We fit out rescue and salvage ships, and each ship needs an underwater vehicle that can work on wrecks where divers can't go.
We ask for the design of a compact work-class ROV with two manipulator arms, to be flown from the ship.

1. Volume is 12 vehicles a year. The builder is a machining and welding shop. Nothing may need a dedicated die or mould, and frames are welded by hand.
2. It works in sea water down to 800 m.
3. The ship supplies 3,000 V and no more than 48 kW. The armoured umbilical is 24 mm across, with one three-phase circuit, one single-phase circuit and one single-mode fibre.
4. It hangs in our docking head. The latches close under a barb 124 mm across, over a neck 84 mm across. The barb's underside is 165 mm above the docking ring's bearing face. That ring is 1,100 mm across and rests on the vehicle's top.
5. With arms folded it fits 3.5 m by 1.8 m of deck and 2.2 m of height. It weighs no more than 2,300 kg in air.
6. It survives a 2 g snatch on the umbilical, up to 10 degrees off plumb, and a 2 g landing on deck.
7. It holds station in a 1 m/s current from any horizontal direction.
8. Each arm has seven functions, counting the grip, and lifts 100 kg at 1.7 m from its slewing axis. It holds its load if power or signal is lost.
9. Each gripper opens to 130 mm, grips with 3 kN, and takes 19 mm T-handles to ISO 13628-8.
10. It floats slightly light and within 5 degrees of level. It can take on tools weighing 100 kg in water without new flotation.
11. Damage to one arm must not cost us propulsion.
12. The pilot has pictures from at least two viewpoints, and can find a target in cloudy water.
13. The main electronics come out on deck without removing the flotation.

**Design reasoning**

**What the loads come to**

At 800 m the sea presses with 8.1 MPa. An arm that holds 100 kg at full stretch sees about 1.75 kN·m at its shoulder, and its own weight adds about 0.5 kN·m in air. A 2 g snatch on a vehicle of about 2,030 kg is 40 kN. Ten degrees off plumb, 6.9 kN of that pulls sideways.

**One pump for arms and thrusters**

Electric arm joints would each need a sealed reducer and a brake. Rotary vane actuators leak past their vanes, so a blocked valve doesn't hold the load. Cylinders with pilot-operated check valves hold it without power, so the arms are hydraulic. The thrusters then use the same oil, which saves six electric drives in pressure housings.

A 45 kW oil-filled motor turns a 71 cc pump at 1,750 rpm, which gives 124 l/min at 207 bar. A thruster motor of 19 cc at 1,500 rpm takes 28.5 l/min. Four take 114 l/min, and would leave 10 for the arms if the ship could feed the pump's full flow. All six would need 171, so the pilot can't have full thrust on every axis at once.

**Holding against the current**

Four horizontal thrusters stand at 45 degrees. Two along and two across would give 2 thrusts ahead, where the angled set gives 2.8. A transverse pair would also want the middle of the frame, where the pump stands. Each thruster should give about 1.8 kN from its 8.3 kW, an estimate. The weakest direction is diagonal, where only two thrusters pull: 3.6 kN against about 2.7 kN of drag (½ × 1,025 × 1.2 × 4.4 m² × 1²).

Two lift thrusters stand in recesses in the float's sides. They are canted 20 degrees, so that their wash passes outboard of the decks. This costs 6% of their lift.

**A frame that hangs from one column**

The lift bullet sits on a 101.6 mm square column with 9.53 mm walls. The column stands between two webs across the frame, and two box braces run fore and aft from it. With the pull at the top of the umbilical socket, 990 mm above the frame, the column bends to 6.9 kN × 0.99 m / 98.7 cm³ = 69 MPa, and a pull toward one of its corners makes that 98. The direct pull adds 11 MPa. Welded 6061 yields at 110 MPa, which is too near for a hung load.

Steel of the same sections would weigh 2.9 times as much, and each extra kilogram in water asks for 1.6 litres of foam. The frame is therefore mostly aluminium box tube, with drain holes so that it floods. The decks are 31.75 mm plate, rebated over the cross beams and thick enough for blind threads under the machinery.

**Flotation and trim**

The float is about 1,494 litres of syntactic foam at 0.395 g/cm³, rated for 1,000 m. It lifts 1,494 × (1.025 − 0.395) = 941 kg. Seven routed blocks are bonded together and held down by four tie rods. The foam stands 10 mm clear of the lift column's sides, so the column doesn't press on it when it bends. Six lead bricks, 116 kg in water, come off as tools go on, or move to a station aft to balance tools at the bow.

**Arms sized at both ends of travel**

Each arm has five cylinder hinges, a continuous roll and a jaw. From the slewing axis to a gripped handle is 115 + 730 + 510 + 125 + 421 = 1,901 mm.

- Shoulder: a 50 mm bore pushes 40.6 kN. Its lever is 95 mm with the arm level, which gives 3.9 kN·m against 2.2. At the ends of travel the lever shrinks to 68 and 59 mm, which still gives 2.8 and 2.4 kN·m.
- Elbow: 1.67 kN·m with the arm straight, against 1.2.
- Wrist pitch: a 40 mm bore gives 0.81 kN·m at either end, against 0.6.
- Wrist yaw: the weaker pull stroke gives 0.49 kN·m at the ends, against about 0.39 with the forearm upright.
- Slewing: the pull stroke gives 1.1 kN·m at the ends, against 0.2 if the vehicle heels 5 degrees.
- Wrist roll: a bought motor gives 170 N·m, so the centre of a 100 kg load may lie 170 mm off the roll axis.

The links are open channels: two side plates screwed and dowelled to a 25.4 mm spine. A closed box would be stiffer in twist, but it would shut in the cylinders and hoses. Pins are strain-hardened 316 in composite bushes. The arms have no position sensors; the pilot steers them by rate.

**A jaw for wide work and for handles**

A 54 mm piston inside the wrist spindle pulls 34.7 kN and closes two parallel fingers through 28 mm cranks and 105 mm links. Fully shut, each finger presses with 4.4 kN before friction, about 3.8 after. The fingers open to 149 mm. Cross notches hold a T-handle's bar, and a groove clears its stem.

**Keeping the sea out**

The arm valves' flat cover, 8 mm thick over 194 × 204 mm, would see about 0.3 × 8.1 × (194/8)² = 1,400 MPa if it held air. The valve housings, the motor and the termination box are therefore filled with oil. Two sprung compensators keep that oil 0.4 to 1 bar above the sea.

The bought power supply and multiplexer need air, so they sit in a can of 228.6 mm outside diameter. At its thinnest, the seal bore, it carries about 56 MPa, and its 48 mm caps bend to about 41, or twice that beside a socket, where 6061-T6 yields at 276.

Each arm's oil passes a normally shut isolating valve and returns through a check valve, so a torn pressure hose can be cut off while the thrusters run on.

**Making twelve a year**

- Frame members are sawn, plates are laser cut or routed, holes are drilled in jigs, and the frame is TIG welded in a jig. Tube ends are square wherever they can be.
- Arm side plates are laser cut, then pocketed. The other arm links and the manifolds are milled from plate or block, with corner radii that a cutter reaches.
- Cylinder parts are turned. Barrels are honed, and rods are ground and chromed.
- Fenders, skids and saddles are sawn or milled polyethylene. Ducts are turned acetal.
- Motors, pump, valves, filters, sonars, cameras and connectors are bought.

**Hoses, cables, assembly and service**

Hoses of 3 mm bore, and a 6 mm drain, serve each arm, with slack at each hinge. Troughs under the upper arm's spine lead them over the elbow cylinder's pin. Thruster hoses are 10 mm and main hoses 16 mm. Two bent steel tubes make the turns that are too tight for hose. Subsea cables run from the can to the valve packs, lamps, cameras, gyro and sonars.

The welded frame takes the power unit first, then valve packs, tanks, can, cameras, compensators, thrusters and arms. The float then comes down over the column, and the lift bullet, the sonars and the termination box's cover follow. The can's connector cap draws out to port with its tray, and passes 9 mm above the upper guard rail.

**Check against the brief**

1. Tooling: met; no die or mould.
2. Depth of 800 m: can and foam are sized for it; to be pressure tested. The bought units' depth ratings are to be had from their makers, and the life of the zinc anodes is to be worked out.
3. Supply of 48 kW: missed at the pump's full flow. That is 42.9 kW of oil power, which asks about 48 kW of the 45 kW motor and 52 kW of the ship, at 0.90 pump and 0.92 motor efficiency and with 0.4 kW for instruments. Four thrusters alone take 47.9 kW, so the control must hold them back while the arms work. The lift thrusters can call for full flow too, so the pump's stroke must be stopped at about 60 cc: 105 l/min asks 44 kW, and each kilometre of umbilical loses about 1.6 more, at 11 A in 4 mm² cores. The efficiencies are guesses, so the load on the ship is to be measured.
4. Docking head: met; 124 mm barb, 84 mm neck, 165 mm above the pads.
5. Size: met; about 3.1 × 1.58 × 1.91 m. Mass: about 2,030 kg with all oil and lead; to be weighed.
6. Snatch: 109 MPa in the column when pulled diagonally, and an estimated 97 MPa in the frame when pulled sideways, against 110. Welds yield at 110, and a hung load should keep 1.5 against that: the column must be 127 mm square with 12.7 mm walls (48 + 7 = 55 MPa), whose room inside the docking head is to be checked, and the frame needs stiffening that is still to be worked out. The added weight costs foam. Landing: 26 MPa in the stern beam if both skids land flat. But the vehicle hangs bow down, so the beams at the skids' fore ends must be worked out for touching first. Both to be proof tested.
7. Current: not shown. The 0.9 kN to spare is used up by about 60 m of umbilical across the stream, at 15 N a metre. Its pull at 800 m must be worked out, and a clump weight or stronger thrusters chosen to suit, then tested.
8. Arms: lift met as drawn, 100 kg at 1.9 m. Holding: met at the hinges and jaw by check valves, missed at the roll, whose motor leaks inside and lets an off-centre load turn slowly. The roll needs a spring-applied brake, released by its motor's oil, and a valve without checks, since oil trapped by the load would keep the brake off. The brake lengthens the wrist, so the lift sums must be redone. How far a full load noses the swimming vehicle down is to be worked out, then tested.
9. Grip: opening of 149 mm and 19 mm handles met; about 3.8 kN, or 3.3 once the jaw valve's pressure is limited as below, friction to be tested.
10. Trim: an estimated 2 degrees and 4 kg light as drawn, to be tested. The heavier column, frame and wrists use up those 4 kg, so the float must grow by 1.6 litres for each kilogram that they add in water. Tools of 116 kg in water: met for weight; the trim depends on where they hang, and is still to be worked out.
11. Arm damage: missed for one hose. The wrist's case drain runs to the reservoir without a valve, so if it tears, the shared oil is slowly lost. Isolating and check valves cut off the others. Each drain needs a valve at the reservoir that stands open, and that the pilot shuts when he cuts off the arm. A check valve won't do: the wrist must draw oil back as depth and cold shrink its filling, or it takes in the sea.
12. Sight: met; three cameras, five lamps, two sonars.
13. Electronics: met; cap and tray draw out to port below the float.

Weak spots, all still open; the buyer has yet to be asked about the twist and the hang:

- A wide object gripped at the fingertips brings the jaw's pins to about 440 MPa of their 450 even after friction, so the jaw valve's pressure limit must be set before release: about 180 bar leaves 3.3 kN of grip and 380 MPa.
- A link may twist about 4 degrees when the arm stalls sideways.
- Some arm hoses bend tighter than 30 mm and need regular inspection. A burst at 207 bar can injure someone on deck, so they must be rerouted until none bends tighter than its maker allows; longer loops may snag.
- The arms can reach each other, the bow struts and the float, and only the pilot keeps them clear. Either they get hinge sensors and limits in the control, or the buyer must agree to leave it to his pilots.
- The vehicle hangs about 4 degrees bow down.

The model that follows doesn't show these changes yet. The lifting frame, the landing, the float, the thrust against the current, the arm hoses, the roll, the jaw's pressure limit, the pump's stop, the drains and the buyer's answers all hold up its release.

design.py (build123d, millimetres) builds the pieces and their assembly, and ends with product, the parts list, where each made piece names the folder of its shop programs. Its other words: bodies: what moves as one, the first standing still; joins: how the copies of a body hold; joints: a tree, each at 0 in the pose drawn; stops: copies that meet at the end of a range; loops: pins that close a linkage; springs: their two ends; order: each copy with the way it comes from, and how far; show: about six seconds of the product at work; yearly: how many are made in a year; spec: the ratings, loads, sizes and flows of such a product; drives: what moves each axis; tools: tool points with their payload; balances: it walks, flies, swims or balances; harnesses: wires and cables with their ends, holds and runs, cut to length; tolerances: datums, sizes and fits that matter, by piece. Part 1 of 6:

FILE: design.py
"""Compact hydraulic work-class ROV with two seven-function arms. The bow points to -x, port is -y."""
import math
from collections import defaultdict
from types import SimpleNamespace as Sizes

from build123d import *


UP, DOWN, PX, NX, PY, NY = (0, 0, 1), (0, 0, -1), (1, 0, 0), (-1, 0, 0), (0, 1, 0), (0, -1, 0)
BOTH = (-1, 1)
SIDES = {"port": -1, "starboard": 1}

# ---- Stock and standards
SHEET, THIN_PLATE, PLATE, THICK_PLATE, HEAVY_PLATE = 3.04, 9.53, 12.7, 15.88, 19.05
PITCH = {3: 0.5, 4: 0.7, 5: 0.8, 6: 1, 8: 1.25, 10: 1.5, 12: 1.75, 16: 2}
CLEAR = {3: 3.4, 4: 4.5, 5: 5.5, 6: 6.6, 8: 9, 10: 11, 12: 13.5, 16: 17.5}
LOCK_NUT = {4: (7, 3.2, 5), 8: (13, 6.8, 9.2), 10: (16, 8.4, 11.4), 16: (24, 14.8, 19.6)}  # across flats, hexagon, whole height
ADAPTER_BORE = {12: 4, 16: 7}
WASHER_T, OIL_MPA = 3, 20.7
SEAL_PRESS, BUSH_PRESS, OUTER_RING_PRESS, INNER_RING_PRESS = 0.2, 0.06, 0.02, 0.01  # on the diameter: lip seals and wrapped bushes in H7, bearings in N6 and on k5

# ---- Frame
SKID_T, BEAM_W, RAIL_H, POST_D = 25.4, 50.8, 101.6, 76.2
BEAM_WALL, STAND_WALL, DECK_T, REBATE_PLAY = 9.53, 4.76, 31.75, 0.5
RAIL_Z, RAIL_TOP = SKID_T + RAIL_H / 2, SKID_T + RAIL_H
DECK = RAIL_TOP + THICK_PLATE
FRAME_TOP = 920
POST_TOP, TOP_BEAM_Z = FRAME_TOP - POST_D, FRAME_TOP - POST_D / 2
BOW_X, STERN_X, RAIL_NOSE = -590, 1270, -380
KEEL_Y, RAIL_Y = 370, 700
KEEL_IN, KEEL_OUT, RAIL_IN = KEEL_Y - BEAM_W / 2, KEEL_Y + BEAM_W / 2, RAIL_Y - BEAM_W / 2
CROSS_X = (-200, 330, 920)
FORE_POST_X, MID_POST_X, AFT_POST_X = -480, 150, 800
TOP_CROSS_X = (-800, FORE_POST_X, 920)
STRUT_W, STRUT_Y = 38.1, 260
STRUT_FOOT_X = BOW_X + BEAM_W / 2
STRUT_LEAN = math.degrees(math.atan2(STRUT_FOOT_X - TOP_CROSS_X[0], POST_TOP - RAIL_TOP))
STRUT_L = math.hypot(STRUT_FOOT_X - TOP_CROSS_X[0], POST_TOP - RAIL_TOP)
RAIL_SLOT, RAIL_SLOT_PITCH, RAIL_SLOTS = (40, 64), 135, 11
SKID_SCREW_X = [k * RAIL_SLOT_PITCH for k in (-5, -2, 2, 5)]  # their nuts are reached through the slots
GUARD_D, GUARD_WALL, GUARD_BEND, GUARD_STERN = 31.75, 3, 100, 1360
UPPER_GUARD, LOWER_GUARD = (0, 545), (75, 270)  # x of the foot, height of the rail
STANCHION_D, STANCHION_X = 22.225, (660, 1035, 1245)
SIDE_DECK_Y, SIDE_DECK_W, CENTRE_DECK_W, DECK_END = (KEEL_Y + RAIL_Y) / 2, RAIL_IN - KEEL_OUT, 2 * KEEL_IN, 1250
DECK_TIE, SIDE_DECK_TIE, DECK_THREAD = (-630, -70), (570, 435), 19
UNIT_X, UNIT_FEET = 930, (300, 190)  # gyro to port, transformer to starboard
ANODE_X, ANODE_Y = (-190, 20, 380, 1020), 290
TRIM_BRICK, TRIM_Y, TRIM_BOLTS = (200, 150, 65), 250, 120  # lead that comes off, or moves aft, as tools go on
TRIM_X, TRIM_BRICKS, TRIM_BOLT_L = (-435, 560), 3, 260  # the fore and the aft station, and bricks a side
STAND_X, STAND_TOP = (200, 400), 525
BRIDGE_L, BRIDGE_H, BRIDGE_BAR = 44, 18, 10  # welded on wherever a hose or cable is tied
LAMP_BAR_X, LAMP_BAR_W, BAR_LAMP_Y, BAR_CAMERA_Y = -870, 440, 175, 60

# ---- Float
FLOAT_TOP, FLOAT_SIDE, CHINE_H, UNDERCUT_ANGLE = 1550, 320, 150, 30
FLOAT_SEAMS = (1450, 1240)  # between its bonded layers
CHINE_Z = FLOAT_TOP - FLOAT_SIDE - CHINE_H
BELLY_H = CHINE_Z - FRAME_TOP
FLOAT_PLAN = ((-1250, 450), (-630, 750), (480, 750), (1250, 500))  # x, half width
FORE_BELLY, BELLY_RAKE = ((-1020, 330), (-520, 450), (-110, 450)), 220
AFT_BELLY = ((165, 450), (930, 450), (1150, 230))  # it runs out between the stern thrusters
FLOAT_KEEL, FLOAT_KEEL_X, FOAM_GAP = (520, 260, 85), 580, 10  # one hangs each side of the aft lift brace; the lift frame touches no foam
RECESS_AT, RECESS_W, RECESS_FLARE = (40, 540), 380, (130, 100)
PYLON_WAY = (30, 260, 170)  # x of its middle, y of its inner end, width
FENDER_H, FENDER_T, FENDER_R, FENDER_Z, FENDER_GAP, FENDER_END = 70, 40, 14, 1490, 25, 70
FENDER_SEAT, LIMITER_D, LIMITER_FLANGE = 10, 11, (25, 2)  # plastic under the flanged steel sleeve that takes a screw's load
LIMITER_HOLE, LIMITER_WELL = 17, 32  # room for the polyethylene to grow and shrink
WELL_END = -790  # the bow well floods freely, and so brings the buoyancy aft toward the lift point
WELL_TAIL = ((WELL_END, 160), (-650, 160))  # leads to its vent
WAIST_WELL, CHINE_WELL, BOW_WELL_FLOOR, BOW_WELL_ROOF = ((-1190, 410), (WELL_END, 600)), ((-1150, 385), (WELL_END, 560)), 1135, 1500
BOW_VENT, BOW_VENT_X = (70, 260), -705
INSERT_D, INSERT_L = 16, 25
TIE_ROD_X, TIE_WELL_D, TIE_WELL_H, TIE_ROD_L = (-580, 680), 90, 45, 730
SONAR_X, SONAR_PLATE_D, SONAR_PLATE_PCD, SONAR_PCD, CABLE_WAY_D = -960, 440, 380, 140, 44
BOW_SONAR_X, BOW_SONAR_Y, BOW_SONAR_FEET, BOW_LAMP_X, BOW_BRACKET_X = -1330, 290, 80, -1235, (-1125, -1070)
BOW_TIE = (-1185, -25)
BEACON_AT, BEACON_PCD = (1130, -370), 140
DOCKING_PAD, DOCKING_RING = (680, 500), 1100  # the ship's docking ring bears on their middles
PAD_SCREWS = (560, 380)

# ---- Lift point
BOX_GLAND_Z = -20  # glands under the termination box's rim
LIFT_X = MID_POST_X + POST_D / 2 + PLATE + BEAM_W + BOX_GLAND_Z
COLUMN_W, COLUMN_WALL, COLUMN_FOOT, COLUMN_TOP = 101.6, 9.53, 790, 1640
BULLET_BOLT_Y, BULLET_BOLT_Z, BULLET_H, SOCKET_THREAD, SOCKET_THREAD_L, UMBILICAL_D = 26, -45, 200, 56, 38, 24
BULLET_TANG = COLUMN_W - 2 * COLUMN_WALL - 0.6
ARMOUR_FLATS, ARMOUR_COLLAR, ARMOUR_SPIGOT = 65, (74, 25), (52, 60)  # across flats; diameter and height; diameter and depth under the collar
ARMOUR_LOCK = Sizes(depth=50, seat=41, well=14, hole=8.2)  # two M8 screws in the bullet reach into the socket's spigot
BRACE_SPANS = {"Fore": (FORE_POST_X + BEAM_W / 2, LIFT_X - COLUMN_W / 2 - HEAVY_PLATE),  # they take the moment of a pull that leans fore or aft
               "Aft": (LIFT_X + COLUMN_W / 2 + HEAVY_PLATE, TOP_CROSS_X[-1] - BEAM_W / 2)}
COLUMN_WAY = COLUMN_W + 2 * FOAM_GAP

# ---- Thrusters
DUCT_OD, DUCT_BORE, DUCT_L, DUCT_PCD = 340, 286, 150, 324
PROP_D, PROP_H, PROP_TWIST, BLADES, BLADE_W, BLADE_ROOT_R = 282, 48, 56, 3, 20, 14
EDGE_TRIM = Sizes(depth=3, start=52, r=8)  # cuts each blade's thin edges back to a land of 1 mm or more
HUB_D, HUB_L, PROP_SHAFT_D, KEY, KEYWAY_DEPTH = 70, 70, 25, (8, 7, 40), 3.3
HUB_COLLAR_D = HUB_D - 4
POD_D, POD_L, POD_NOSE_D, POD_NOSE_L, POD_PCD, POD_FLAT, POD_BOLT_Z = 108, 76, 70, 44, 88, 48, (26, 56)
POD_BEARING, POD_SEAL_W, THRUST_WASHER = (30, 55, 13), 7, (44, 4)  # bore, outside and width of a 6006; the washer lies between hub and shoulder
POD_RING = Sizes(groove=57.4, slot=1.3, t=1.15, wall=3.8, depth=6)  # spiral ring for a 55 mm bore
MOTOR_PILOT, MOTOR_FLANGE, MOTOR_L, MOTOR_PORT, MOTOR_DRAIN_Z = (60, 8), 14, 100, (12.5, 42, 80), 50
POD_Z, POD_SEAT = DUCT_L / 2 + THIN_PLATE, POD_RING.depth + POD_SEAL_W + POD_BEARING[2]
BOW_THRUSTER, STERN_THRUSTER, LIFT_THRUSTER, VECTOR_ANGLE = (-165, 580, 645), (1200, 520, 913), (RECESS_AT[0], 560, 1205), 45
LIFT_CANT = 20  # the lift thrusters' wash passes outboard of the decks and side rails

# ---- Arms: x runs along a link, y along its pins
ARM_X, ARM_Y, SHELF_TOP = -527, 550, 60
BASE_GAP, BASE_POST_WALL = 101.6, 6.35
ARM_Z = SHELF_TOP + THICK_PLATE + BASE_GAP / 2
BASE_BLOCK_BOLTS, BASE_POST, BASE_BOLT_HOLE = ((-85, -50), (-245, -50)), (-150, 105), 16.27  # 41/64 inch: the bolts take the azimuth torque in shear
SHOULDER, UPPER_ARM, FOREARM, KNUCKLE = (115, 78), 730, 510, 125
PIVOT_BUSH = Sizes(name="Pivot", bore=25, od=28, l=11.5, rim=35, flange=1.5)  # shoulder, elbow and pitch
SLEW_BUSH = Sizes(name="Slew", bore=40, od=44, l=26, rim=53, flange=2)  # azimuth and yaw, which carry a tilting moment
PIVOT_D, BUSH_OD, SLEW_D, END_PLAY, PIN_PLAY, HEAD_T = PIVOT_BUSH.bore, PIVOT_BUSH.od, SLEW_BUSH.bore, 0.4, 0.04, 5
PIVOT_HEAD, YAW_HEAD, PIN_THREAD, PIN_SCREW_HEAD = 56, 48, 13, 13.44
THRUST_GAP, SLEW_GAP = PIVOT_BUSH.flange + END_PLAY, SLEW_BUSH.flange + END_PLAY
FORE_IN = 60
FORE_OUT = FORE_IN + PLATE
UPPER_IN = FORE_OUT + THRUST_GAP
UPPER_OUT = UPPER_IN + THICK_PLATE
YOKE_HUB, YOKE_R, YOKE_BACK, YOKE_THROAT = BASE_GAP / 2 - SLEW_GAP, 36, 40, 135
KNUCKLE_W, KNUCKLE_H, YAW_R = FORE_IN - THRUST_GAP, 24.5, 34  # half sizes
CLEVIS_SLOT, CLEVIS_W, CLEVIS_R, PITCH_LEVER_R, FORK_EAR = 21, 43, 18, 21, 16
FORK_IN = KNUCKLE_H + SLEW_GAP
FORK_OUT = FORK_IN + FORK_EAR
PITCH_RAM_Y, YAW_RAM_Z = -32.5, FORK_OUT + CLEVIS_SLOT / 2
# Each cylinder's anchor pin on the link before the joint, and its lever pin on the link after it
AZIMUTH_ANCHOR, AZIMUTH_LEVER = (-250, 56), (0, 71)
AZIMUTH_SLOT_Y = 35  # floor of the yoke's clevis, which the rod clears when it is fully out
SHOULDER_ANCHOR, SHOULDER_LEVER = (168, -19), (463, -112)
ELBOW_ANCHOR, ELBOW_LEVER = (253, -7), (88.2, -47.5)
PITCH_ANCHOR, PITCH_LEVER = (233, -31), (0, -62)
YAW_ANCHOR, YAW_LEVER = (-125, 25), (0, 50)
HOSE_Y, TIE_BRIDGE, TIE_HOLE, BASE_TIE_X, BASE_TIE_Y = 38, 20, 10, -240, (-24, 2, 28)
SPINE_T, SPINE_DOWEL = 25.4, Sizes(d=12, l=30, depth=18, inset=15)  # a link's spine takes its twist, through a dowel at each corner
UPPER_SPINE = Sizes(start=170, end=660, z=45, half=UPPER_IN, screws=(220, 350, 480, 610), ties=(205, 560), tie_y=HOSE_Y)
HOSE_TROUGH = Sizes(end=310, w=32, depth=8.4)  # two under the upper arm's spine lead the hoses over the elbow cylinder's pin
# Depth and corners of two steps inside the left forearm plate, where the yaw cylinder passes as the wrist pitches up
YAW_RAM_RELIEF, YAW_RAM_RELIEF_R = {3.5: ((454, 6), (506, 48), (454, 48)), 7: ((462, 30), (476, 30), (500, 48), (462, 48))}, 10
FORE_SPINE = Sizes(start=55, end=320, z=35, half=FORE_IN, screws=(95, 190, 285), ties=(170,), tie_y=28)
UPPER_LATTICE = (((35, 36), (75, -54), (150, 36), (215, -82), (235, 36)),
                 ((272, 36), (290, -98), (380, 36), (445, -80), (500, 36), (560, -92), (620, 36), (690, -58)))  # nodes of the ribs
LATTICE_RIB, LATTICE_DEPTH, POCKET_R = 12, 4, 7
LIMITS = {"azimuth": (-37.5, 37.5), "shoulder": (-18, 93), "elbow": (-131, 0), "pitch": (-60, 60), "yaw": (-60, 60)}  # by the cylinders' strokes
POSE = {"port": {"azimuth": 0, "shoulder": 84, "elbow": -103, "pitch": -8, "yaw": -42, "roll": 0},
        "starboard": {"azimuth": 7, "shoulder": 72, "elbow": -103, "pitch": 12, "yaw": 58, "roll": 0}}
UNFOLDED = {"azimuth stroke": {"shoulder": 30, "elbow": -30}, "elbow stroke": {"shoulder": 38, "pitch": 30}}
LARGE_EYE = Sizes(name="Large", pin=40, bush=44, d=60, w=30, head=YAW_HEAD)  # the longest of its pins is bent to 245 MPa at 207 bar
MEDIUM_EYE = Sizes(name="Medium", pin=30, bush=34, d=48, w=20, head=40)  # where a small cylinder's pin spans a whole link: 260 MPa
SMALL_EYE = Sizes(name="Small", pin=22, bush=25, d=37, w=20, head=30)  # in a close clevis
LARGE_RAM = Sizes(name="Large", bore=50, rod=28, stud=20, stud_l=22, hub=30, tube=60, collar=64, foot=LARGE_EYE, tip=LARGE_EYE,
                  neck=30, floor=42, piston=24, stroke=182, eye_neck=45, closed=384.5, barrel="Large barrel", bar="Large rod", ports=0)
SMALL_RAM = Sizes(name="Small", bore=40, rod=20, stud=14, hub=24, tube=48, collar=54, foot=SMALL_EYE, tip=SMALL_EYE,
                  neck=22, floor=30, piston=16, stroke=87, eye_neck=30, closed=206.5, barrel="Small barrel", bar="Small rod", ports=0)
AZIMUTH_RAM = Sizes(**{**vars(SMALL_RAM), "barrel": "Azimuth barrel", "foot": MEDIUM_EYE})
PITCH_RAM = Sizes(**{**vars(AZIMUTH_RAM), "barrel": "Pitch barrel", "bar": "Pitch rod", "stroke": 107, "closed": 223.5, "ports": 90})  # its ports are turned clear of the yaw cylinder
STUD_PITCH, CHROME, ROD_PLAY = 1.5, 0.025, 0.02  # a rod is ground under size by its play and its chrome
RAM_STUB, GLAND_SPIGOT, GLAND_THREAD, GLAND_FLANGE, GUIDE_L, RELIEF = 5, 8, 15, 6, 13, 3
GLAND_L, STUD_IN_HUB = RAM_STUB + GLAND_SPIGOT + GLAND_THREAD, RAM_STUB - 1
ROD_FLATS = Sizes(across=24, l=16, gap=4)  # behind a large rod's eye, where they never reach the wiper
BALL_EYE = Sizes(d=40, end=19.5, neck=18, r=3, relief=(19.5, 24))  # turned on a small rod's end, with a relief for the grinding wheel behind it
STUD_CORD, STUD_SEAL_SEAT = 1.5, (0.2, 3.5)  # an O-ring in the stud's relief seals in the piston's counterbore: its play and depth
UNDERCUT, UNDERCUT_RAMP, LEAD_IN = 1, 2.8, (0.75, 2.1)  # the piston's seal enters by 20 degree cones to ISO 3601-2, their edges blended in honing, and passes the port untouched
MOUTH_CONE = (0.4, 1.1)  # a like cone leads into the gland's thread
PORT_D, PORT_FLAT, BARREL_FLAT = 8, 1.5, 1  # M8 x 1 oil ports
BANJO, DRAIN_BANJO = Sizes(thread=PORT_D, stud=5, d=13, h=12, tail=16, tail_d=7), Sizes(thread=10, stud=7, d=16, h=15, tail=18, tail_d=10)
RAM_TAILS = {"azimuth": (120, 160), "shoulder": (-12, -25), "elbow": (-135, -150), "pitch": (180, -155), "yaw": (-25, -60)}
WRIST_TAILS, ROLL_DRAIN_LEAN = (12, 0, 0, 25, 115), 42
CORD, CORD_DEPTH, CORD_GROOVE = 2.5, 2, 3.3  # O-rings squeezed by a fifth

# ---- Wrist and jaw: z runs along the roll axis from the housing's rear face
WRIST_D, FORK_FACE, FORK_FLANGE, ROLL_MOTOR_L, WRIST_L = 112, 40, 15, 45, 115
WRIST_X = FORK_FACE + FORK_FLANGE + ROLL_MOTOR_L
WRIST_SCREWS, PALM_SCREWS = (96, 24), (78, 36)
SPINDLE_D, WRIST_BEARING_OD, WRIST_BEARING_W, WRIST_BEARING_Z = 65, 85, 10, (12, 93)
FRONT_SEAT_PLAY = 0.025  # g6, for retaining compound
FRONT_BEARING, WRIST_SEAL, WRIST_OILWAY = (70, 90), (75, 8), (4, 80.5)  # the oilway joins the two bearings' chambers
WRIST_RING = Sizes(groove=92.8, slot=1.3, t=1.15, wall=3.8, depth=4)  # spiral ring for a 90 mm bore
GALLERY_Z, SWIVEL_SEAL_Z, SWIVEL_SEAL_DEPTH, ROLL_PORT_Y, DRIVE_TANG = (35, 74), (28, 56, 84), 3.7, 14, (30, 16, 20)
JOURNAL_D, ROLL_DOWEL, ROLL_DOWEL_PCD = SPINDLE_D + INNER_RING_PRESS, (8, 16), 84
PALM_D, PALM_Z, PALM_FLANGE, PALM_W = 104, 131, 14, 64
JAW_BORE, JAW_FLOOR, JAW_GLAND_Z, JAW_PISTON, JAW_PISTON_Z = 54, 30, 77, 16, 45.9
JAW_PIVOT_Z, CRANK_Y, LINK_SPACING, LINK_L, LINK_T, CRANK_ARM, CRANK_NOSE, JAW_PIN = 180, 48, 28, 105, 25, 28, 18, 14
LINK_W, JAW_LUG_R, JAW_BUSH, JAW_PORT_D = 22, 14, 16, 3
SLIPPER, SPOOL = Sizes(h=26, back=11.5, lip=7, mouth=(2.9, 8.55), slide=1.2), Sizes(d=56, neck=16, rear=10, front=14, pins=36)
JAW_PIN_HEAD, RING_GROOVE, RING_WIRE = (18, 2.5), (13.14, 1), (1.4, 0.89)  # spiral retaining ring for a 14 mm shaft
JAW_SHUT, JAW_OPEN, JAW_DRAWN = -14, 28, -8  # angle of the links to the roll axis
JAW_SEAL_Z = JAW_GLAND_Z + GUIDE_L + 6
JAW_MID = (JAW_SHUT + JAW_OPEN) / 2
FINGER_L, FINGER_W, FINGER_TEETH = 85, 50, (58, 67, 76)
HANDLE_D, HANDLE_X, NOTCH_SHORT = 19, 36, 1  # T-handle of ISO 13628-8; each notch is that much shallower than half its bar

# ---- Hydraulics
POWER_Z, MOTOR_FACE_X, POWER_MOTOR_D, POWER_MOTOR_L, POWER_FEET = 345, 620, 330, 620, (420, 380)
BELL_L, BELL_MOTOR_PCD, BELL_SPIGOT, PUMP_L, PUMP_W, MOTOR_TERMINAL = 120, 265, 180, 230, 160, (195, 0, 70)
PUMP_PILOT, PUMP_PCD = 127, 162  # SAE J744 C four-bolt flange
BELL_D, BELL_PORT_Z, MOTOR_SENSOR = 196, (-48, -76, -62), (195, 55, 110)
RESERVOIR_X, RESERVOIR_D, RESERVOIR_L, RESERVOIR_FEET, RESERVOIR_DRAINS = -260, 260, 480, (300, 300), (-30, 70, 190)
FILTER_X, FILTER_Y, FILTER_FEET, FILTER_RISE = 330, 520, 120, 62
FILTER_HEAD, FILTER_PORT_X = (-40, 60), (-15, 35)
THRUSTER_PACK = Sizes(name="Thruster", l=520, w=230, t=63.5, cover=96, screw_x=84, valves=(80, 140, 200), kinds=3 * ["Thruster"], valve_y=0,
                      valve=(46, 150, 53.5), valve_screw=5, board=(-70, 0), ways=(53, -53, 25, -25),
                      valve_feet=((15.5, -21.5), (-15.5, -21.5), (16.25, 19), (-16.25, 19)))  # mounting face to ISO 4401-03
VALVE_PORTS, VALVE_BLOCK, WORK_PORT_Z = ((0, 8.7), (0, -8.8), (10.4, 0), (-10.4, 0)), 74, -45  # B, A, P and T to ISO 4401-03
VALVE_WAY_D, VALVE_SPOT_FACE = 6, (6.5, 4)  # the drill of each slanted way starts on a flat square to it, inside the valve's O-ring
ARM_PACK = Sizes(name="Arm", l=250, w=260, t=BEAM_W, cover=80, screw_x=39, valves=(-78, -52, -26, 0, 26, 52, 78), kinds=6 * ["Arm"] + ["Jaw"], valve_y=43,
                 valve=(24, 100, 33.5), valve_screw=4, valve_feet=((-8, -31), (8, 31)), board=(0, -48), ways=(63, 51, 37, 21))
THRUSTER_PACK_AT, ARM_PACK_X = (400, 560, 385), -10
STAND_Y, STAND_BOLTS = THRUSTER_PACK_AT[1] - THRUSTER_PACK.t - BEAM_W / 2, 150
ARM_PORT_Z, ARM_GALLERY_Z, ARM_PACK_FEET, THRUSTER_GALLERY_Z, AUX_PORT_X = (-14, -39), (-15, -36), (210, 170), -40, 225
PACK_SOCKET_X, ARM_SOCKET_Z, ARM_WELL_Y, ADAPTER_H, ADAPTER_STUD, PORT_THREAD = 42, -28, -91, 14, 12, 14.5
ISOLATOR = Sizes(x=38, y=62, thread=20, stud=12, chamber=24, nose=(15, 35), feed=(8, -19))  # cartridge in each thruster manifold that shuts off an arm's oil
GALLERY_D, SENSOR_SOCKET_Y, SCREW_IN_H, LONG_ADAPTER_H = 17.5, -45, 48, 66
MAIN_FITTING = Sizes(thread=27, pitch=2, stud=16, bore=16, flats=32, nut=36, seat=20.5, length=42, elbow=38)  # studs to ISO 9974-2
MAIN_TUBE = Sizes(d=19.05, wall=2.1, bend=60, reach=125)  # 3/4 x 0.083 in
COVER_FLANGE, COVER_RIM, COVER_WALL, COVER_EDGE, GASKET, GASKET_GROOVE, GASKET_EDGE = 12, 20, 8, 10, (5, 2), (8, 1.6), 17
THRUSTER_OIL_PORT, ARM_OIL_PORT, BLEED_Y, COMPENSATOR_PORTS = (-155, 50), (90, -48, -25), 80, 44  # the covers are filled with oil
COVER_RIB, COVER_RIB_Y = (440, 66, 14), 44
LONG_BLEED = (30, 60)  # x and z of a plug in each long wall: the upper one bleeds, the lower one drains
COMPENSATOR_AT, COMPENSATOR_D, COMPENSATOR_L, COMPENSATOR_SADDLE_X = (262, 635), 150, 310, (350, 535)
COMPENSATOR_HEAD, COMPENSATOR_TAIL = 36, (112, 100)
TAIL_END, TAIL_HOLE, TAIL_PINS = 10, 18, (56, 9)  # the sea comes in by the four holes for its pin spanner
CAGE_ROD, CAGE_WASHER = Sizes(d=10, l=390, depth=15, gap=4), (30, 10.5, 2.5)  # its nut takes the spring's load two turns after the tail is loosened
SPRING_OD, SPRING_WIRE, SPRING_COILS, SPRING_FREE = 86, 8, 16, 455  # 0.4 bar empty, 1 bar full
COMPENSATOR_BORE, COMPENSATOR_THREAD, COMPENSATOR_STOPS = 130, 136, (32, COMPENSATOR_L - 18)  # the piston stops on head and tail
COMPENSATOR_PISTON, PISTON_CROWN, COMPENSATOR_FILL, RELIEF_VALVE_R = 100, 24, 120, 48  # filled so, it has 1.17 l to give and room for 0.96 l
GLIDE_SEAL, GLIDE_SEAL_Z, GUIDE_RING, GUIDE_RING_Z = (119, 4.2), 20, (127, 5.6), (9, 88)  # root and width of their grooves
SADDLE_T, SADDLE_BASE, OUTRIGGER_TOP, U_BOLT_D, U_BOLT_TIP = 30, 18, 870, 10, 28

# ---- Electrics
CAN_OD, CAN_ID, CAN_SEAL_BORE, CAN_L, CAN_PCD, CAN_SCREWS, CAN_JACKS = 228.6, 190.5, 193, 560, 211, 6, 3
CAN_Y, CAN_Z, CAN_SADDLE_Y, CAP_FLANGE, CAP_SPIGOT, CAP_RING_Z = -390, 684, (-290, 70), 20, 28, (-9, -19)
CAN_SOCKETS = {"port valves": (-60, 12), "starboard valves": (-20, 12), "lamps": (20, 12), "sensors": (60, 12),
               "supply": (-54, 52), "cameras": (-18, 52), "sonar": (18, 52), "fibre": (54, 52)}
SOCKET_PINS = {"valve pack": 4, "pack sensors": 6, "port valves": 8, "starboard valves": 8, "lamps": 10, "sensors": 12, "supply": 3, "cameras": 12, "sonar": 6}
SOCKET_D, SOCKET_H, SOCKET_STEM = 16, 24, 14
TRAY_W, TRAY_L, TRAY_Y, TRAY_LIP, TRAY_BEND, TRAY_SCREWS = 160, 470, -43, 34, 4, (110, 22)
TRAY_DISC, RUNNER_Y, RUNNER_SCREWS = (CAN_ID - 0.7, 50), 210, 80  # an acetal disc at its end and a runner under its middle carry the tray in the bore
CONTROL_BOARD, VALVE_BOARD, BOARD_INSET, BOARD_T, STANDOFF_H = (140, 90), (150, 64), 5, 1.6, 8
VALVE_BUS, VALVE_BUS_AT, VALVE_PLUGS = ["+24V", "GND", "BUS_A", "BUS_B"], (0, -25), [(18 * k, 25) for k in range(-3, 4)]
SENSOR_PLUGS = {  # reference, place and nets of the valve board's analogue inputs
    "transducer": ("J12", (58, -2), ["INNER_24V", "GND", "SENSE1", "SENSE2"]),
    "sensors": ("J13", (-58, -2), ["OUTER_24V", "GND", "SENSE3", "OUTER_24V", "GND", "SENSE4"])}
CONTROL_INLET, LAMPS, CAMERAS, SERIAL_UNITS = (-22, 38), 5, 3, ("PAN", "GYRO", "SCAN")
CONTROL_PLUGS = {  # reference, place and nets of each header on the control board; every unit has a fused rail of its own
    "port valves": ("J2", (-55, -30), [net for pack in ("THRUST", "ARM") for net in (f"PORT_{pack}_24V", *VALVE_BUS[1:])]),
    "starboard valves": ("J3", (-29, -30), [net for pack in ("THRUST", "ARM") for net in (f"STBD_{pack}_24V", *VALVE_BUS[1:])]),
    "lamps": ("J4", (1, -30), [net for k in range(LAMPS) for net in (f"LAMP{k + 1}_24V", f"LAMP{k + 1}")]),
    "sensors": ("J5", (38, -30), [net for unit in SERIAL_UNITS for net in (f"{unit}_24V", "GND")]),
    "sonar": ("J8", (57, -30), ["SONAR_24V", "GND"]),
    "cameras": ("J6", (12, 38), [net for k in range(CAMERAS) for net in (f"CAMERA{k + 1}_24V", "GND")]),
    "multiplexer": ("J7", (45, 38), ["LINK_24V", "GND", "MUX_TX", "MUX_RX"])}
BOARD_ON_TRAY, EARTH_ON_TRAY, EARTH_LUG_Z = (0, 125), (-72, 186), (4, 9)
SUPPLY = Sizes(name="Power supply", size=(115, 215, 30), at=(-24, 350), feet=[(25 * i, 75 * j) for i in BOTH for j in BOTH], thread=4, screw=6)
MUX = Sizes(name="Multiplexer", size=(44, 150, 80), at=(58, 330), feet=[(0, 50 * j) for j in BOTH], thread=7, screw=8)
MUX_SOCKETS = {"data": ("JST XH 4", 12), "serial": ("JST XH 6", 26), "video": ("JST PH 6", 39), "ethernet": ("RJ45", 54), "fibre": ("LC", 72)}  # plug and height
SUPPLY_PITCH = 9.5  # of its nine terminals: live, neutral, earth, three minus and three plus
BOX_Z, BOX_GLAND_X, BOX_DEPTH, TERMINAL_FEET = 610, 65, 38, 170
BOX_OIL_PORT = (75, ARM_PACK.w / 2, BOX_GLAND_Z)
PAN_X, PAN_FEET, PAN_H, TILT_Z, PLATFORM_Z, TILT_ARM_Y, HEAD_LAMP_Y, LENS_Z = -830, 104, 165, 235, 62, 68, 118, 50
TERMINAL_Y, TERMINAL_PITCH, TERMINALS = -10, 22, 7
SPLICE_TRAY = Sizes(size=(100, 70, 10), at=(35, 58), feet=40)
FOOT_T, GYRO, TRANSFORMER = 10, (140, 300), (260, 210, 230)
PAN_SOCKET, TILT_SOCKET_X, BOW_SONAR_SOCKET = (60, 50), 40, (85, 60)
LAMP, CAMERA = (60, 76, 50, 55), (76, 84, 95, 80)  # can, bezel, length before and behind the foot

# ---- Anodes: each aluminium piece that bushes or plastic saddles part from the frame has its own. Their seats, and bolted faces, are masked bare
BUTTON, CAN_ANODE_Y = Sizes(d=24, h=14, thread=6, stud=9), 50
BUTTON_SEATS = {  # the seat on each piece, and the way it faces
    "Base top plate": ((-165, -50, THICK_PLATE), UP), "Yoke": ((YOKE_THROAT, -44, 35), PX),
    "Upper arm right": ((450, -10, 0), DOWN), "Upper arm left": ((450, -10, 0), UP),
    "Forearm right": ((165, -55, 0), DOWN), "Forearm left": ((165, -55, 0), UP),
    "Knuckle": ((58, 10, -KNUCKLE_H), DOWN), "Wrist fork": ((32, 50, YAW_RAM_Z + CLEVIS_W / 2), UP),
    "Wrist housing": ((0, PORT_FLAT - WRIST_D / 2, 45), NY), "Palm": ((PALM_W / 2, 62, 159), PX),
    "Connector cap": ((0, -55, CAP_FLANGE), UP), "Compensator head": ((32, -32, COMPENSATOR_HEAD), UP)}


# ======== Features that many pieces share
ABOVE, BELOW = (Align.CENTER, Align.CENTER, Align.MIN), (Align.CENTER, Align.CENTER, Align.MAX)


def spot(at, way=UP, across=None):
    """A place whose z points along way, and whose x along across."""
    return Plane(origin=at, z_dir=way, x_dir=across or (PY if abs(way[0]) > 0.9 else PX)).location


def polar(r, degrees):
    return r * math.cos(math.radians(degrees)), r * math.sin(math.radians(degrees))


def ring(pcd, count, z=0, start=45):
    return [Pos(*polar(pcd / 2, start + 360 * k / count), z) for k in range(count)]


def corners(size, z=0, about=(0, 0)):
    return [Pos(about[0] + i * size[0] / 2, about[1] + j * size[1] / 2, z) for i in BOTH for j in BOTH]


def flipped(places):
    return [place * Rot(180, 0, 0) for place in places]


def within(frame, places):
    return [frame * place for place in places]


def drill(places, d, depth):
    """Holes that go down from each place."""
    with Locations(*places):
        Cylinder(d / 2, depth, align=BELOW, mode=Mode.SUBTRACT)


def tap(places, d, depth, pitch=None):
    """Blind threads; the core hole goes three pitches further."""
    pitch = pitch or PITCH[d]
    drill(places, d, depth)
    drill(places, round(d - pitch, 1), depth + 3 * pitch)


def button_seat(piece):
    return spot(*BUTTON_SEATS[piece])


def tap_for_anode(piece, through=0):
    if through:
        drill([button_seat(piece)], BUTTON.thread, through)
    else:
        tap([button_seat(piece)], BUTTON.thread, BUTTON.stud + 2)


def boss(places, d, height):
    with Locations(*places):
        Cylinder(d / 2, height, align=ABOVE)


def block(xs, ys, zs, mode=Mode.ADD):
    with Locations((sum(xs) / 2, sum(ys) / 2, sum(zs) / 2)):
        Box(abs(xs[1] - xs[0]), abs(ys[1] - ys[0]), abs(zs[1] - zs[0]), mode=mode)


def span(width, middle=0):
    return middle - width / 2, middle + width / 2


def half_section(*points):
    """The sketch of a turned piece, from (diameter, z), (diameter, z, chamfer) or (diameter, z, -radius)."""
    plain, breaks, outline = [Vector(p[0] / 2, p[1]) for p in points], [p[2] if len(p) > 2 else 0 for p in points], []
    for k, size in enumerate(breaks):
        neighbours = (plain[k - 1], plain[(k + 1) % len(plain)])
        outline += [plain[k] + (n - plain[k]).normalized() * size for n in neighbours] if size > 0 else [plain[k]]
    with BuildSketch(Plane.XZ) as section:
        with BuildLine():
            Polyline(*outline, close=True)
        make_face()
        for corner, size in zip(plain, breaks):
            if size < 0:
                fillet(section.vertices().sort_by_distance(corner)[0], -size)
    return section.sketch


def lobed(*lobes):
    """The outline that a band takes round circles (x, y, radius), given anticlockwise."""
    ways = []
    for (x0, y0, r0), (x1, y1, r1) in zip(lobes, lobes[1:] + lobes[:1]):
        ways.append(math.degrees(math.atan2(y1 - y0, x1 - x0) - math.acos((r0 - r1) / math.hypot(x1 - x0, y1 - y0))))

    def rim(k, degrees):
        x, y, r = lobes[k % len(lobes)]
        return Vector(x, y) + Vector(*polar(r, degrees))

    with BuildSketch(mode=Mode.PRIVATE) as outline:
        with BuildLine():
            for k, way in enumerate(ways):
                if lobes[k][2]:
                    ThreePointArc(rim(k, ways[k - 1]), rim(k, ways[k - 1] + (way - ways[k - 1]) % 360 / 2), rim(k, way))
                Line(rim(k, way), rim(k + 1, way))
        make_face()
    return outline.sketch


def windows(middles, length, width, radius=25):
    with Locations(*middles):
        RectangleRounded(length, width, radius, mode=Mode.SUBTRACT)


def sleeve(outside, bore, length):
    with BuildPart() as tube:
        with BuildSketch():
            Circle(outside / 2)
            Circle(bore / 2, mode=Mode.SUBTRACT)
        extrude(amount=length)
    return tube.part


def box_section(length, width, height, wall=BEAM_WALL):
    """Box tube along x, about its middle."""
    with BuildPart() as beam:
        with BuildSketch(Plane.YZ):
            Rectangle(width, height)
            Rectangle(width - 2 * wall, height - 2 * wall, mode=Mode.SUBTRACT)
        extrude(amount=length / 2, both=True)
    return beam.part


def flooded_beam(length, width, height, wall=BEAM_WALL):
    """A frame member with a hole near each end, by which it floods and drains."""
    with BuildPart() as beam:
        add(box_section(length, width, height, wall))
        drill([spot((s * (length / 2 - 70), width / 2, 0), PY) for s in BOTH], 12, width)
    return beam.part


# ======== Frame
RAIL_L, RAIL_MID = STERN_X - RAIL_NOSE, (STERN_X + RAIL_NOSE) / 2
TOP_BEAM_MID = (TOP_CROSS_X[0] + TOP_CROSS_X[-1]) / 2
POWER_FEET_X = MOTOR_FACE_X + POWER_MOTOR_L / 2


def make_side_rail():
    with BuildPart() as rail:
        add(box_section(RAIL_L, BEAM_W, RAIL_H))
        with BuildSketch(Plane.XZ):
            with GridLocations(RAIL_SLOT_PITCH, 0, RAIL_SLOTS, 1):
                RectangleRounded(*RAIL_SLOT, 12)
        extrude(amount=BEAM_W, mode=Mode.SUBTRACT)
        drill([spot((x, 0, -RAIL_H / 2), DOWN) for x in SKID_SCREW_X], CLEAR[8], BEAM_WALL)
    return rail.part


def make_skid():
    with BuildPart() as skid:
        Box(RAIL_L, BEAM_W, SKID_T)
        holes = [spot((x, 0, -SKID_T / 2), DOWN) for x in SKID_SCREW_X]
        drill(holes, LIMITER_HOLE, SKID_T)
        drill(holes, LIMITER_WELL, SKID_T - FENDER_SEAT)
    return skid.part


def make_keel_beam():
    return flooded_beam(STERN_X - BEAM_W - BOW_X, BEAM_W, RAIL_H)


def make_stern_beam():
    return flooded_beam(2 * RAIL_IN, BEAM_W, RAIL_H)


def make_cross_beam():
    return flooded_beam(2 * KEEL_IN, BEAM_W, RAIL_H)


def make_side_beam():
    return flooded_beam(RAIL_IN - KEEL_OUT, BEAM_W, RAIL_H)


def make_post():
    return flooded_beam(POST_TOP - RAIL_TOP, BEAM_W, POST_D)


def make_top_cross_beam():
    return flooded_beam(2 * KEEL_IN, BEAM_W, POST_D)


def make_top_beam():
    with BuildPart() as beam:
        add(box_section(TOP_CROSS_X[-1] - TOP_CROSS_X[0] + BEAM_W, BEAM_W, POST_D))
        drill([Pos(x - TOP_BEAM_MID, 0, POST_D / 2) for x in TIE_ROD_X], CLEAR[16], POST_D)
    return beam.part


def make_bow_strut():  # of solid bar, since it takes the knocks of the arms' work
    across, along = math.sin(math.radians(STRUT_LEAN)), math.cos(math.radians(STRUT_LEAN))
    with BuildPart() as strut:
        Box(STRUT_L + STRUT_W, STRUT_W, STRUT_W)
        for s in BOTH:
            split(bisect_by=Plane((s * STRUT_L / 2, 0, 0), z_dir=(-s * along, 0, -s * across)))
    return strut.part


def make_pack_stand():
    middle = (STAND_TOP + DECK) / 2
    with BuildPart() as stand:
        add(flooded_beam(STAND_TOP - DECK, BEAM_W, BEAM_W, STAND_WALL))
        holes = [Pos(z - middle, 0, BEAM_W / 2) for z in span(STAND_BOLTS, THRUSTER_PACK_AT[2])]
        drill(holes, CLEAR[10], BEAM_W)
        drill(holes, 18, STAND_WALL)  # the screws' heads pass the inboard wall
    return stand.part


def deck_rebates(beams):
    """Lets a deck, whose top is at z = 0, down over these cross beams and the stern beam."""
    for x in (*beams, STERN_X - BEAM_W / 2):
        block(span(BEAM_W + 2 * REBATE_PLAY, x), span(2 * RAIL_Y), (-DECK_T, RAIL_TOP - DECK), Mode.SUBTRACT)


def make_centre_deck():
    front, nose = BOW_X + BEAM_W + REBATE_PLAY, PAN_X - 85
    with BuildPart() as deck:
        with BuildSketch() as plan:
            with Locations(((front + DECK_END) / 2, 0)):
                Rectangle(DECK_END - front, CENTRE_DECK_W)
            with Locations(((front + nose) / 2, 0)):
                Rectangle(front - nose, 200)
            fillet(plan.vertices(), 30)
            windows([(x, 0) for x in (510, *span(300, CROSS_X[-1]))], 200, 280)
        extrude(amount=-DECK_T)
        deck_rebates((STRUT_FOOT_X, *CROSS_X))
        tap(corners(POWER_FEET, 0, (POWER_FEET_X, 0)), 12, DECK_THREAD)
        tap(corners(RESERVOIR_FEET, 0, (RESERVOIR_X, 0)), 10, DECK_THREAD)
        tap(corners((PAN_FEET, PAN_FEET), 0, (PAN_X, 0)), 8, DECK_THREAD)
        tap([Pos(x, s * ANODE_Y) for x in ANODE_X for s in BOTH], 8, DECK_THREAD)
        drill([bolt for x in TRIM_X for bolt in corners((TRIM_BOLTS, 2 * TRIM_Y), 0, (x, 0))], CLEAR[16], DECK_T)
        drill([Pos(x, DECK_TIE[1]) for x in span(TIE_BRIDGE, DECK_TIE[0])], CLEAR[8], DECK_T)
    return deck.part


def make_side_deck():
    with BuildPart() as deck:
        with BuildSketch():
            with Locations(((CROSS_X[0] + DECK_END) / 2, 0)):
                RectangleRounded(DECK_END - CROSS_X[0], SIDE_DECK_W, 15)
            windows([(590, 0)], 240, 140)
        extrude(amount=-DECK_T)
        deck_rebates(CROSS_X)
        tap(corners(UNIT_FEET, 0, (UNIT_X, 0)), 10, DECK_THREAD)
        drill(corners(ARM_PACK_FEET[::-1], 0, (ARM_PACK_X, 0)), CLEAR[8], DECK_T)
        drill([Pos(SIDE_DECK_TIE[0], s * y) for y in span(TIE_BRIDGE, SIDE_DECK_Y - SIDE_DECK_TIE[1]) for s in BOTH], CLEAR[8], DECK_T)
    return deck.part


def arm_shelf(side):
    """Carries one arm's base, between keel beam and side rail; its origin is on the azimuth axis."""
    rear = CROSS_X[0] - BEAM_W / 2 - ARM_X
    inner, outer, nose = side * (KEEL_OUT - ARM_Y), side * (RAIL_IN - ARM_Y), BOW_X - ARM_X
    with BuildPart() as shelf:
        with BuildSketch() as plan:
            with Locations(((nose + rear) / 2, (inner + outer) / 2)):
                Rectangle(rear - nose, abs(outer - inner))
            fillet(plan.vertices().sort_by_distance((nose, outer, 0))[0], 70)
            Circle(PIVOT_HEAD / 2 + 2, mode=Mode.SUBTRACT)
        extrude(amount=HEAVY_PLATE)
        drill([Pos(-x, -y, HEAVY_PLATE) for x, y in (*BASE_BLOCK_BOLTS, BASE_POST)], BASE_BOLT_HOLE, HEAVY_PLATE)
    return shelf.part


def make_port_shelf():
    return arm_shelf(SIDES["port"])


def make_starboard_shelf():
    return arm_shelf(SIDES["starboard"])


def make_can_panel():
    with BuildPart() as panel:
        with BuildSketch():
            RectangleRounded(2 * KEEL_Y + 20, 285, 10)
            windows([(sum(CAN_SADDLE_Y) / 2, 0)], 270, 170)
            windows([(225, 0)], 200, 170)
            windows([(0, FRAME_TOP - COLUMN_W / 2 - CAN_Z)], COLUMN_W + 8, COLUMN_W + 8, 4)  # passes under the aft lift brace
        extrude(amount=PLATE)
        drill([Pos(y, s * (CAN_OD + U_BOLT_D) / 2, PLATE) for y in CAN_SADDLE_Y for s in BOTH], CLEAR[U_BOLT_D], PLATE)
    return panel.part


def make_box_panel():
    with BuildPart() as panel:
        with BuildSketch():
            RectangleRounded(2 * KEEL_Y + 20, 195, 10)
            windows([(s * 235, 0) for s in BOTH], 190, 145)
        extrude(amount=PLATE)
        drill(corners(ARM_PACK_FEET, PLATE), CLEAR[8], PLATE)
    return panel.part


def make_lift_web():
    reach, depth = KEEL_IN, FRAME_TOP - COLUMN_FOOT
    with BuildPart() as web:
        with BuildSketch():
            Polygon((-reach, 0), (-reach, -POST_D), (-100, -depth), (100, -depth), (reach, -POST_D), (reach, 0), align=None)
        extrude(amount=HEAVY_PLATE)
    return web.part


def make_lift_column():
    length = COLUMN_TOP - COLUMN_FOOT
    with BuildPart() as column:
        add(box_section(length, COLUMN_W, COLUMN_W, COLUMN_WALL))
        drill([Pos(length / 2 + BULLET_BOLT_Z, s * BULLET_BOLT_Y, COLUMN_W / 2) for s in BOTH], 16.5, COLUMN_W)
    return column.part


def lift_brace(start, end):  # of the column's section, so that their side walls lie in line
    return flooded_beam(end - start, COLUMN_W, COLUMN_W, COLUMN_WALL)


def make_fore_lift_brace():
    return lift_brace(*BRACE_SPANS["Fore"])


def make_aft_lift_brace():
    return lift_brace(*BRACE_SPANS["Aft"])


def bullet_section():
    pilot, floor = ARMOUR_SPIGOT[0] + 0.2, BULLET_H - ARMOUR_SPIGOT[1] - 2
    return half_section((30, -85), (112, -85), (112, 0), (124, 0, 1), (124, 20, 3), (84, 30), (84, 100), (124, 100, 2), (124, 120), (76, BULLET_H),
                        (SOCKET_THREAD, BULLET_H), (SOCKET_THREAD, BULLET_H - 40), (SOCKET_THREAD + 0.6, BULLET_H - 40),
                        (SOCKET_THREAD + 0.6, BULLET_H - 45), (pilot, BULLET_H - 45), (pilot, floor), (30, floor))


def armour_locks(z):
    """The seats of the socket's locking screws, with its collar at that height."""
    return [spot((0, s * ARMOUR_LOCK.seat, z - ARMOUR_LOCK.depth), (0, s, 0)) for s in BOTH]


def make_lift_bullet():  # the docking head's latches close under its barb
    with BuildPart() as bullet:
        revolve(bullet_section(), Axis.Z)
        with BuildSketch():
            Circle(70)
            Rectangle(BULLET_TANG, BULLET_TANG, mode=Mode.SUBTRACT)
        extrude(amount=-85, mode=Mode.SUBTRACT)
        drill([spot((BULLET_TANG / 2, s * BULLET_BOLT_Y, BULLET_BOLT_Z), PX) for s in BOTH], 16.5, BULLET_TANG)
        drill(flipped(armour_locks(BULLET_H)), ARMOUR_LOCK.well, ARMOUR_LOCK.seat)
        drill(armour_locks(BULLET_H), 8, ARMOUR_LOCK.seat)
    return bullet.part


def armour_section():
    (collar, height), (spigot, depth) = ARMOUR_COLLAR, ARMOUR_SPIGOT
    return half_section((42, -depth), (spigot, -depth, 1), (spigot, -SOCKET_THREAD_L), (SOCKET_THREAD, -SOCKET_THREAD_L, 1.5), (SOCKET_THREAD, -4), (SOCKET_THREAD - 3, -4),
                        (SOCKET_THREAD - 3, 0), (collar, 0, 1), (collar, height), (40, 70), (UMBILICAL_D + 0.5, 70, 1), (UMBILICAL_D + 0.5, 30))

def make_armour_socket():  # the umbilical's armour wires are potted in its cone; its locking holes are spotted through the bullet once it is tight
    with BuildPart() as socket:
        revolve(armour_section(), Axis.Z)
        for s in BOTH:
            block((s * ARMOUR_FLATS / 2, s * ARMOUR_FLATS), span(ARMOUR_COLLAR[0]), (0, 70), Mode.SUBTRACT)
        drill(armour_locks(0), ARMOUR_LOCK.hole, ARMOUR_LOCK.seat)
    return socket.part


def thruster_place(at, side, kind):
    """z points from the duct to the motor, and the foot faces -x."""
    (along, across), (rise, lean) = polar(1, VECTOR_ANGLE), polar(1, LIFT_CANT)
    way = {"bow": (-along, -side * across, 0), "stern": (-along, side * across, 0), "lift": (0, -side * lean, rise)}[kind]
    return spot((at[0], side * at[1], at[2]), way, NX if kind == "lift" else UP)


def foot_point(at, kind, z, aside=0):
    """A point on the plane of a starboard thruster's foot."""
    return (thruster_place(at, 1, kind) * Pos(-POD_FLAT, aside, POD_Z + z)).position


def thruster_bracket(at, kind, root, rim):
    with BuildPart() as bracket:
        with BuildSketch() as plan:
            with BuildLine():
                Polyline(*[(x, KEEL_OUT) for x in root], *[tuple(foot_point(at, kind, *p))[:2] for p in rim], close=True)
            make_face()
            fillet(plan.vertices().filter_by(lambda v: v.Y > KEEL_OUT + 1), 10)
        extrude(amount=HEAVY_PLATE)
        drill([Pos(*tuple(foot_point(at, kind, z))[:2], HEAVY_PLATE) for z in POD_BOLT_Z], CLEAR[10], HEAVY_PLATE)
    return bracket.part


def make_bow_thruster_bracket():
    return thruster_bracket(BOW_THRUSTER, "bow", span(POST_D, FORE_POST_X), ((110, -30), (6, -30), (6, 50), (230, 150)))


def make_stern_thruster_bracket():
    return thruster_bracket(STERN_THRUSTER, "stern", (AFT_POST_X - 30, TOP_CROSS_X[-1] + 15), ((6, 35), (80, 35)))


def make_thruster_pylon():
    def on_foot(z, outboard=0):
        return tuple(foot_point(LIFT_THRUSTER, "lift", z, -outboard))[1:]

    def inboard_to(y, tip):
        return y, tip[1] - (tip[0] - y) * math.tan(math.radians(LIFT_CANT))

    back, front, low, high = KEEL_Y - 95, KEEL_Y - 5, on_foot(6, 30), on_foot(78, 30)
    with BuildPart() as pylon:
        with BuildSketch() as plan:
            Polygon((back, POST_TOP), (KEEL_IN, POST_TOP), (KEEL_IN, FRAME_TOP), (front, FRAME_TOP), inboard_to(front, low), low, high,
                    inboard_to(back, high), align=None)
            fillet(plan.vertices().filter_by(lambda v: v.Y > FRAME_TOP + 1), 12)
            with Locations(*[(back + 25, z) for z in (FRAME_TOP + 60, FRAME_TOP + 260)]):
                Circle(10, mode=Mode.SUBTRACT)  # for hose ties
        extrude(amount=HEAVY_PLATE)
        drill([Pos(*on_foot(z), HEAVY_PLATE) for z in POD_BOLT_Z], CLEAR[10], HEAVY_PLATE)
    return pylon.part


def make_outrigger():  # carries a compensator's saddle
    middle = COMPENSATOR_AT[1] - KEEL_OUT
    with BuildPart() as arm:
        with BuildSketch() as plan:
            Polygon(*whole_plan(((0, 38), (middle + 98, 22))), align=None)
            fillet(plan.vertices().group_by(Axis.X)[-1], 12)
        extrude(amount=PLATE)
        drill([Pos(x, 0, PLATE) for x in span(COMPENSATOR_D + U_BOLT_D, middle)], CLEAR[U_BOLT_D], PLATE)
    return arm.part


def make_filter_shelf():
    with BuildPart() as shelf:
        with BuildSketch():
            with Locations((sum(STAND_X) / 2 - FILTER_X, 0)):
                RectangleRounded(STAND_X[1] - STAND_X[0] + 70, 185, 10)
        extrude(amount=PLATE)
        drill([Pos(0, y, PLATE) for y in span(FILTER_FEET)], 8, PLATE)
    return shelf.part


def make_lamp_bar():
    with BuildPart() as bar:
        with BuildSketch():
            with Locations((28, 0)):
                RectangleRounded(110, LAMP_BAR_W, 12)
        extrude(amount=THIN_PLATE)
        drill([Pos(0, s * y, THIN_PLATE) for s in BOTH for y in (BAR_LAMP_Y, BAR_CAMERA_Y)], CLEAR[8], THIN_PLATE)
    return bar.part


def make_tie_bridge():
    with BuildPart() as bridge:
        with BuildSketch() as plan:
            Rectangle(BRIDGE_L, BRIDGE_H, align=(Align.CENTER, Align.MIN))
            fillet(plan.vertices().group_by(Axis.Y)[-1], 6)
            windows([(0, 0)], BRIDGE_L - 2 * BRIDGE_BAR, 2 * (BRIDGE_H - BRIDGE_BAR), 3)
        extrude(amount=THIN_PLATE / 2, both=True)
    return bridge.part


def guard_corners(foot, height):
    port = [(foot, -RAIL_Y, RAIL_TOP), (foot, -RAIL_Y, height), (GUARD_STERN, -RAIL_Y, height)]
    return port + [(x, -y, z) for x, y, z in reversed(port)]


def guard_rail(foot, height):
    points = guard_corners(foot, height)
    with BuildPart() as rail:
        with BuildLine() as path:
            FilletPolyline(*points, radius=GUARD_BEND)
        with BuildSketch(Plane(points[0])):
            Circle(GUARD_D / 2)
            Circle(GUARD_D / 2 - GUARD_WALL, mode=Mode.SUBTRACT)
        sweep(path=path.wire())
    return rail.part


def make_upper_guard_rail():
    return guard_rail(*UPPER_GUARD)


def make_lower_guard_rail():
    return guard_rail(*LOWER_GUARD)


def stanchion(length, coped):
    """A tube along x whose ends are coped to the guard rails that cross at these places."""
    land = GUARD_D / 2 - 3.5
    with BuildPart() as tube:
        with BuildSketch(Plane.YZ.offset(length - land)):
            Circle(STANCHION_D / 2)
            Circle(STANCHION_D / 2 - GUARD_WALL, mode=Mode.SUBTRACT)
        extrude(amount=land * len(coped) - length)
        drill([Pos(x, 0, GUARD_D / 2) for x in coped], GUARD_D, GUARD_D)
    return tube.part


def make_lower_stanchion():
    return stanchion(LOWER_GUARD[1] - RAIL_TOP, (LOWER_GUARD[1] - RAIL_TOP,))


def make_upper_stanchion():
    return stanchion(UPPER_GUARD[1] - LOWER_GUARD[1], (0, UPPER_GUARD[1] - LOWER_GUARD[1]))


# ======== Float: routed layers of syntactic foam, bonded and then skinned
def whole_plan(half):
    return [(x, -y) for x, y in half] + [(x, y) for x, y in reversed(half)]


def float_sides():
    """Each side of the float: its length, and a place at its middle whose z points outward."""
    plan = [Vector(x, y, FENDER_Z) for x, y in whole_plan(FLOAT_PLAN)]
    return [((b - a).length, spot((a + b) / 2, tuple((b - a).normalized().cross(Vector(UP))), tuple(b - a))) for a, b in zip(plan, plan[1:] + plan[:1])]


def fender_length(side_length):
    return round(side_length - 2 * FENDER_GAP, -1)


def fender_screws(side_length):
    """Three to a strip; those of the longest stand clear of the recess that it bridges."""
    reach = fender_length(side_length) / 2 - FENDER_END
    bridges = side_length > FLOAT_PLAN[2][0] - FLOAT_PLAN[1][0] - 1
    return [Pos(x, 0, 0) for x in (-reach, -2 * FENDER_END if bridges else 0, reach)]


def pad_screws():
    return [screw for x in span(DOCKING_RING, LIFT_X) for screw in corners(PAD_SCREWS, FLOAT_TOP, (x, 0))]
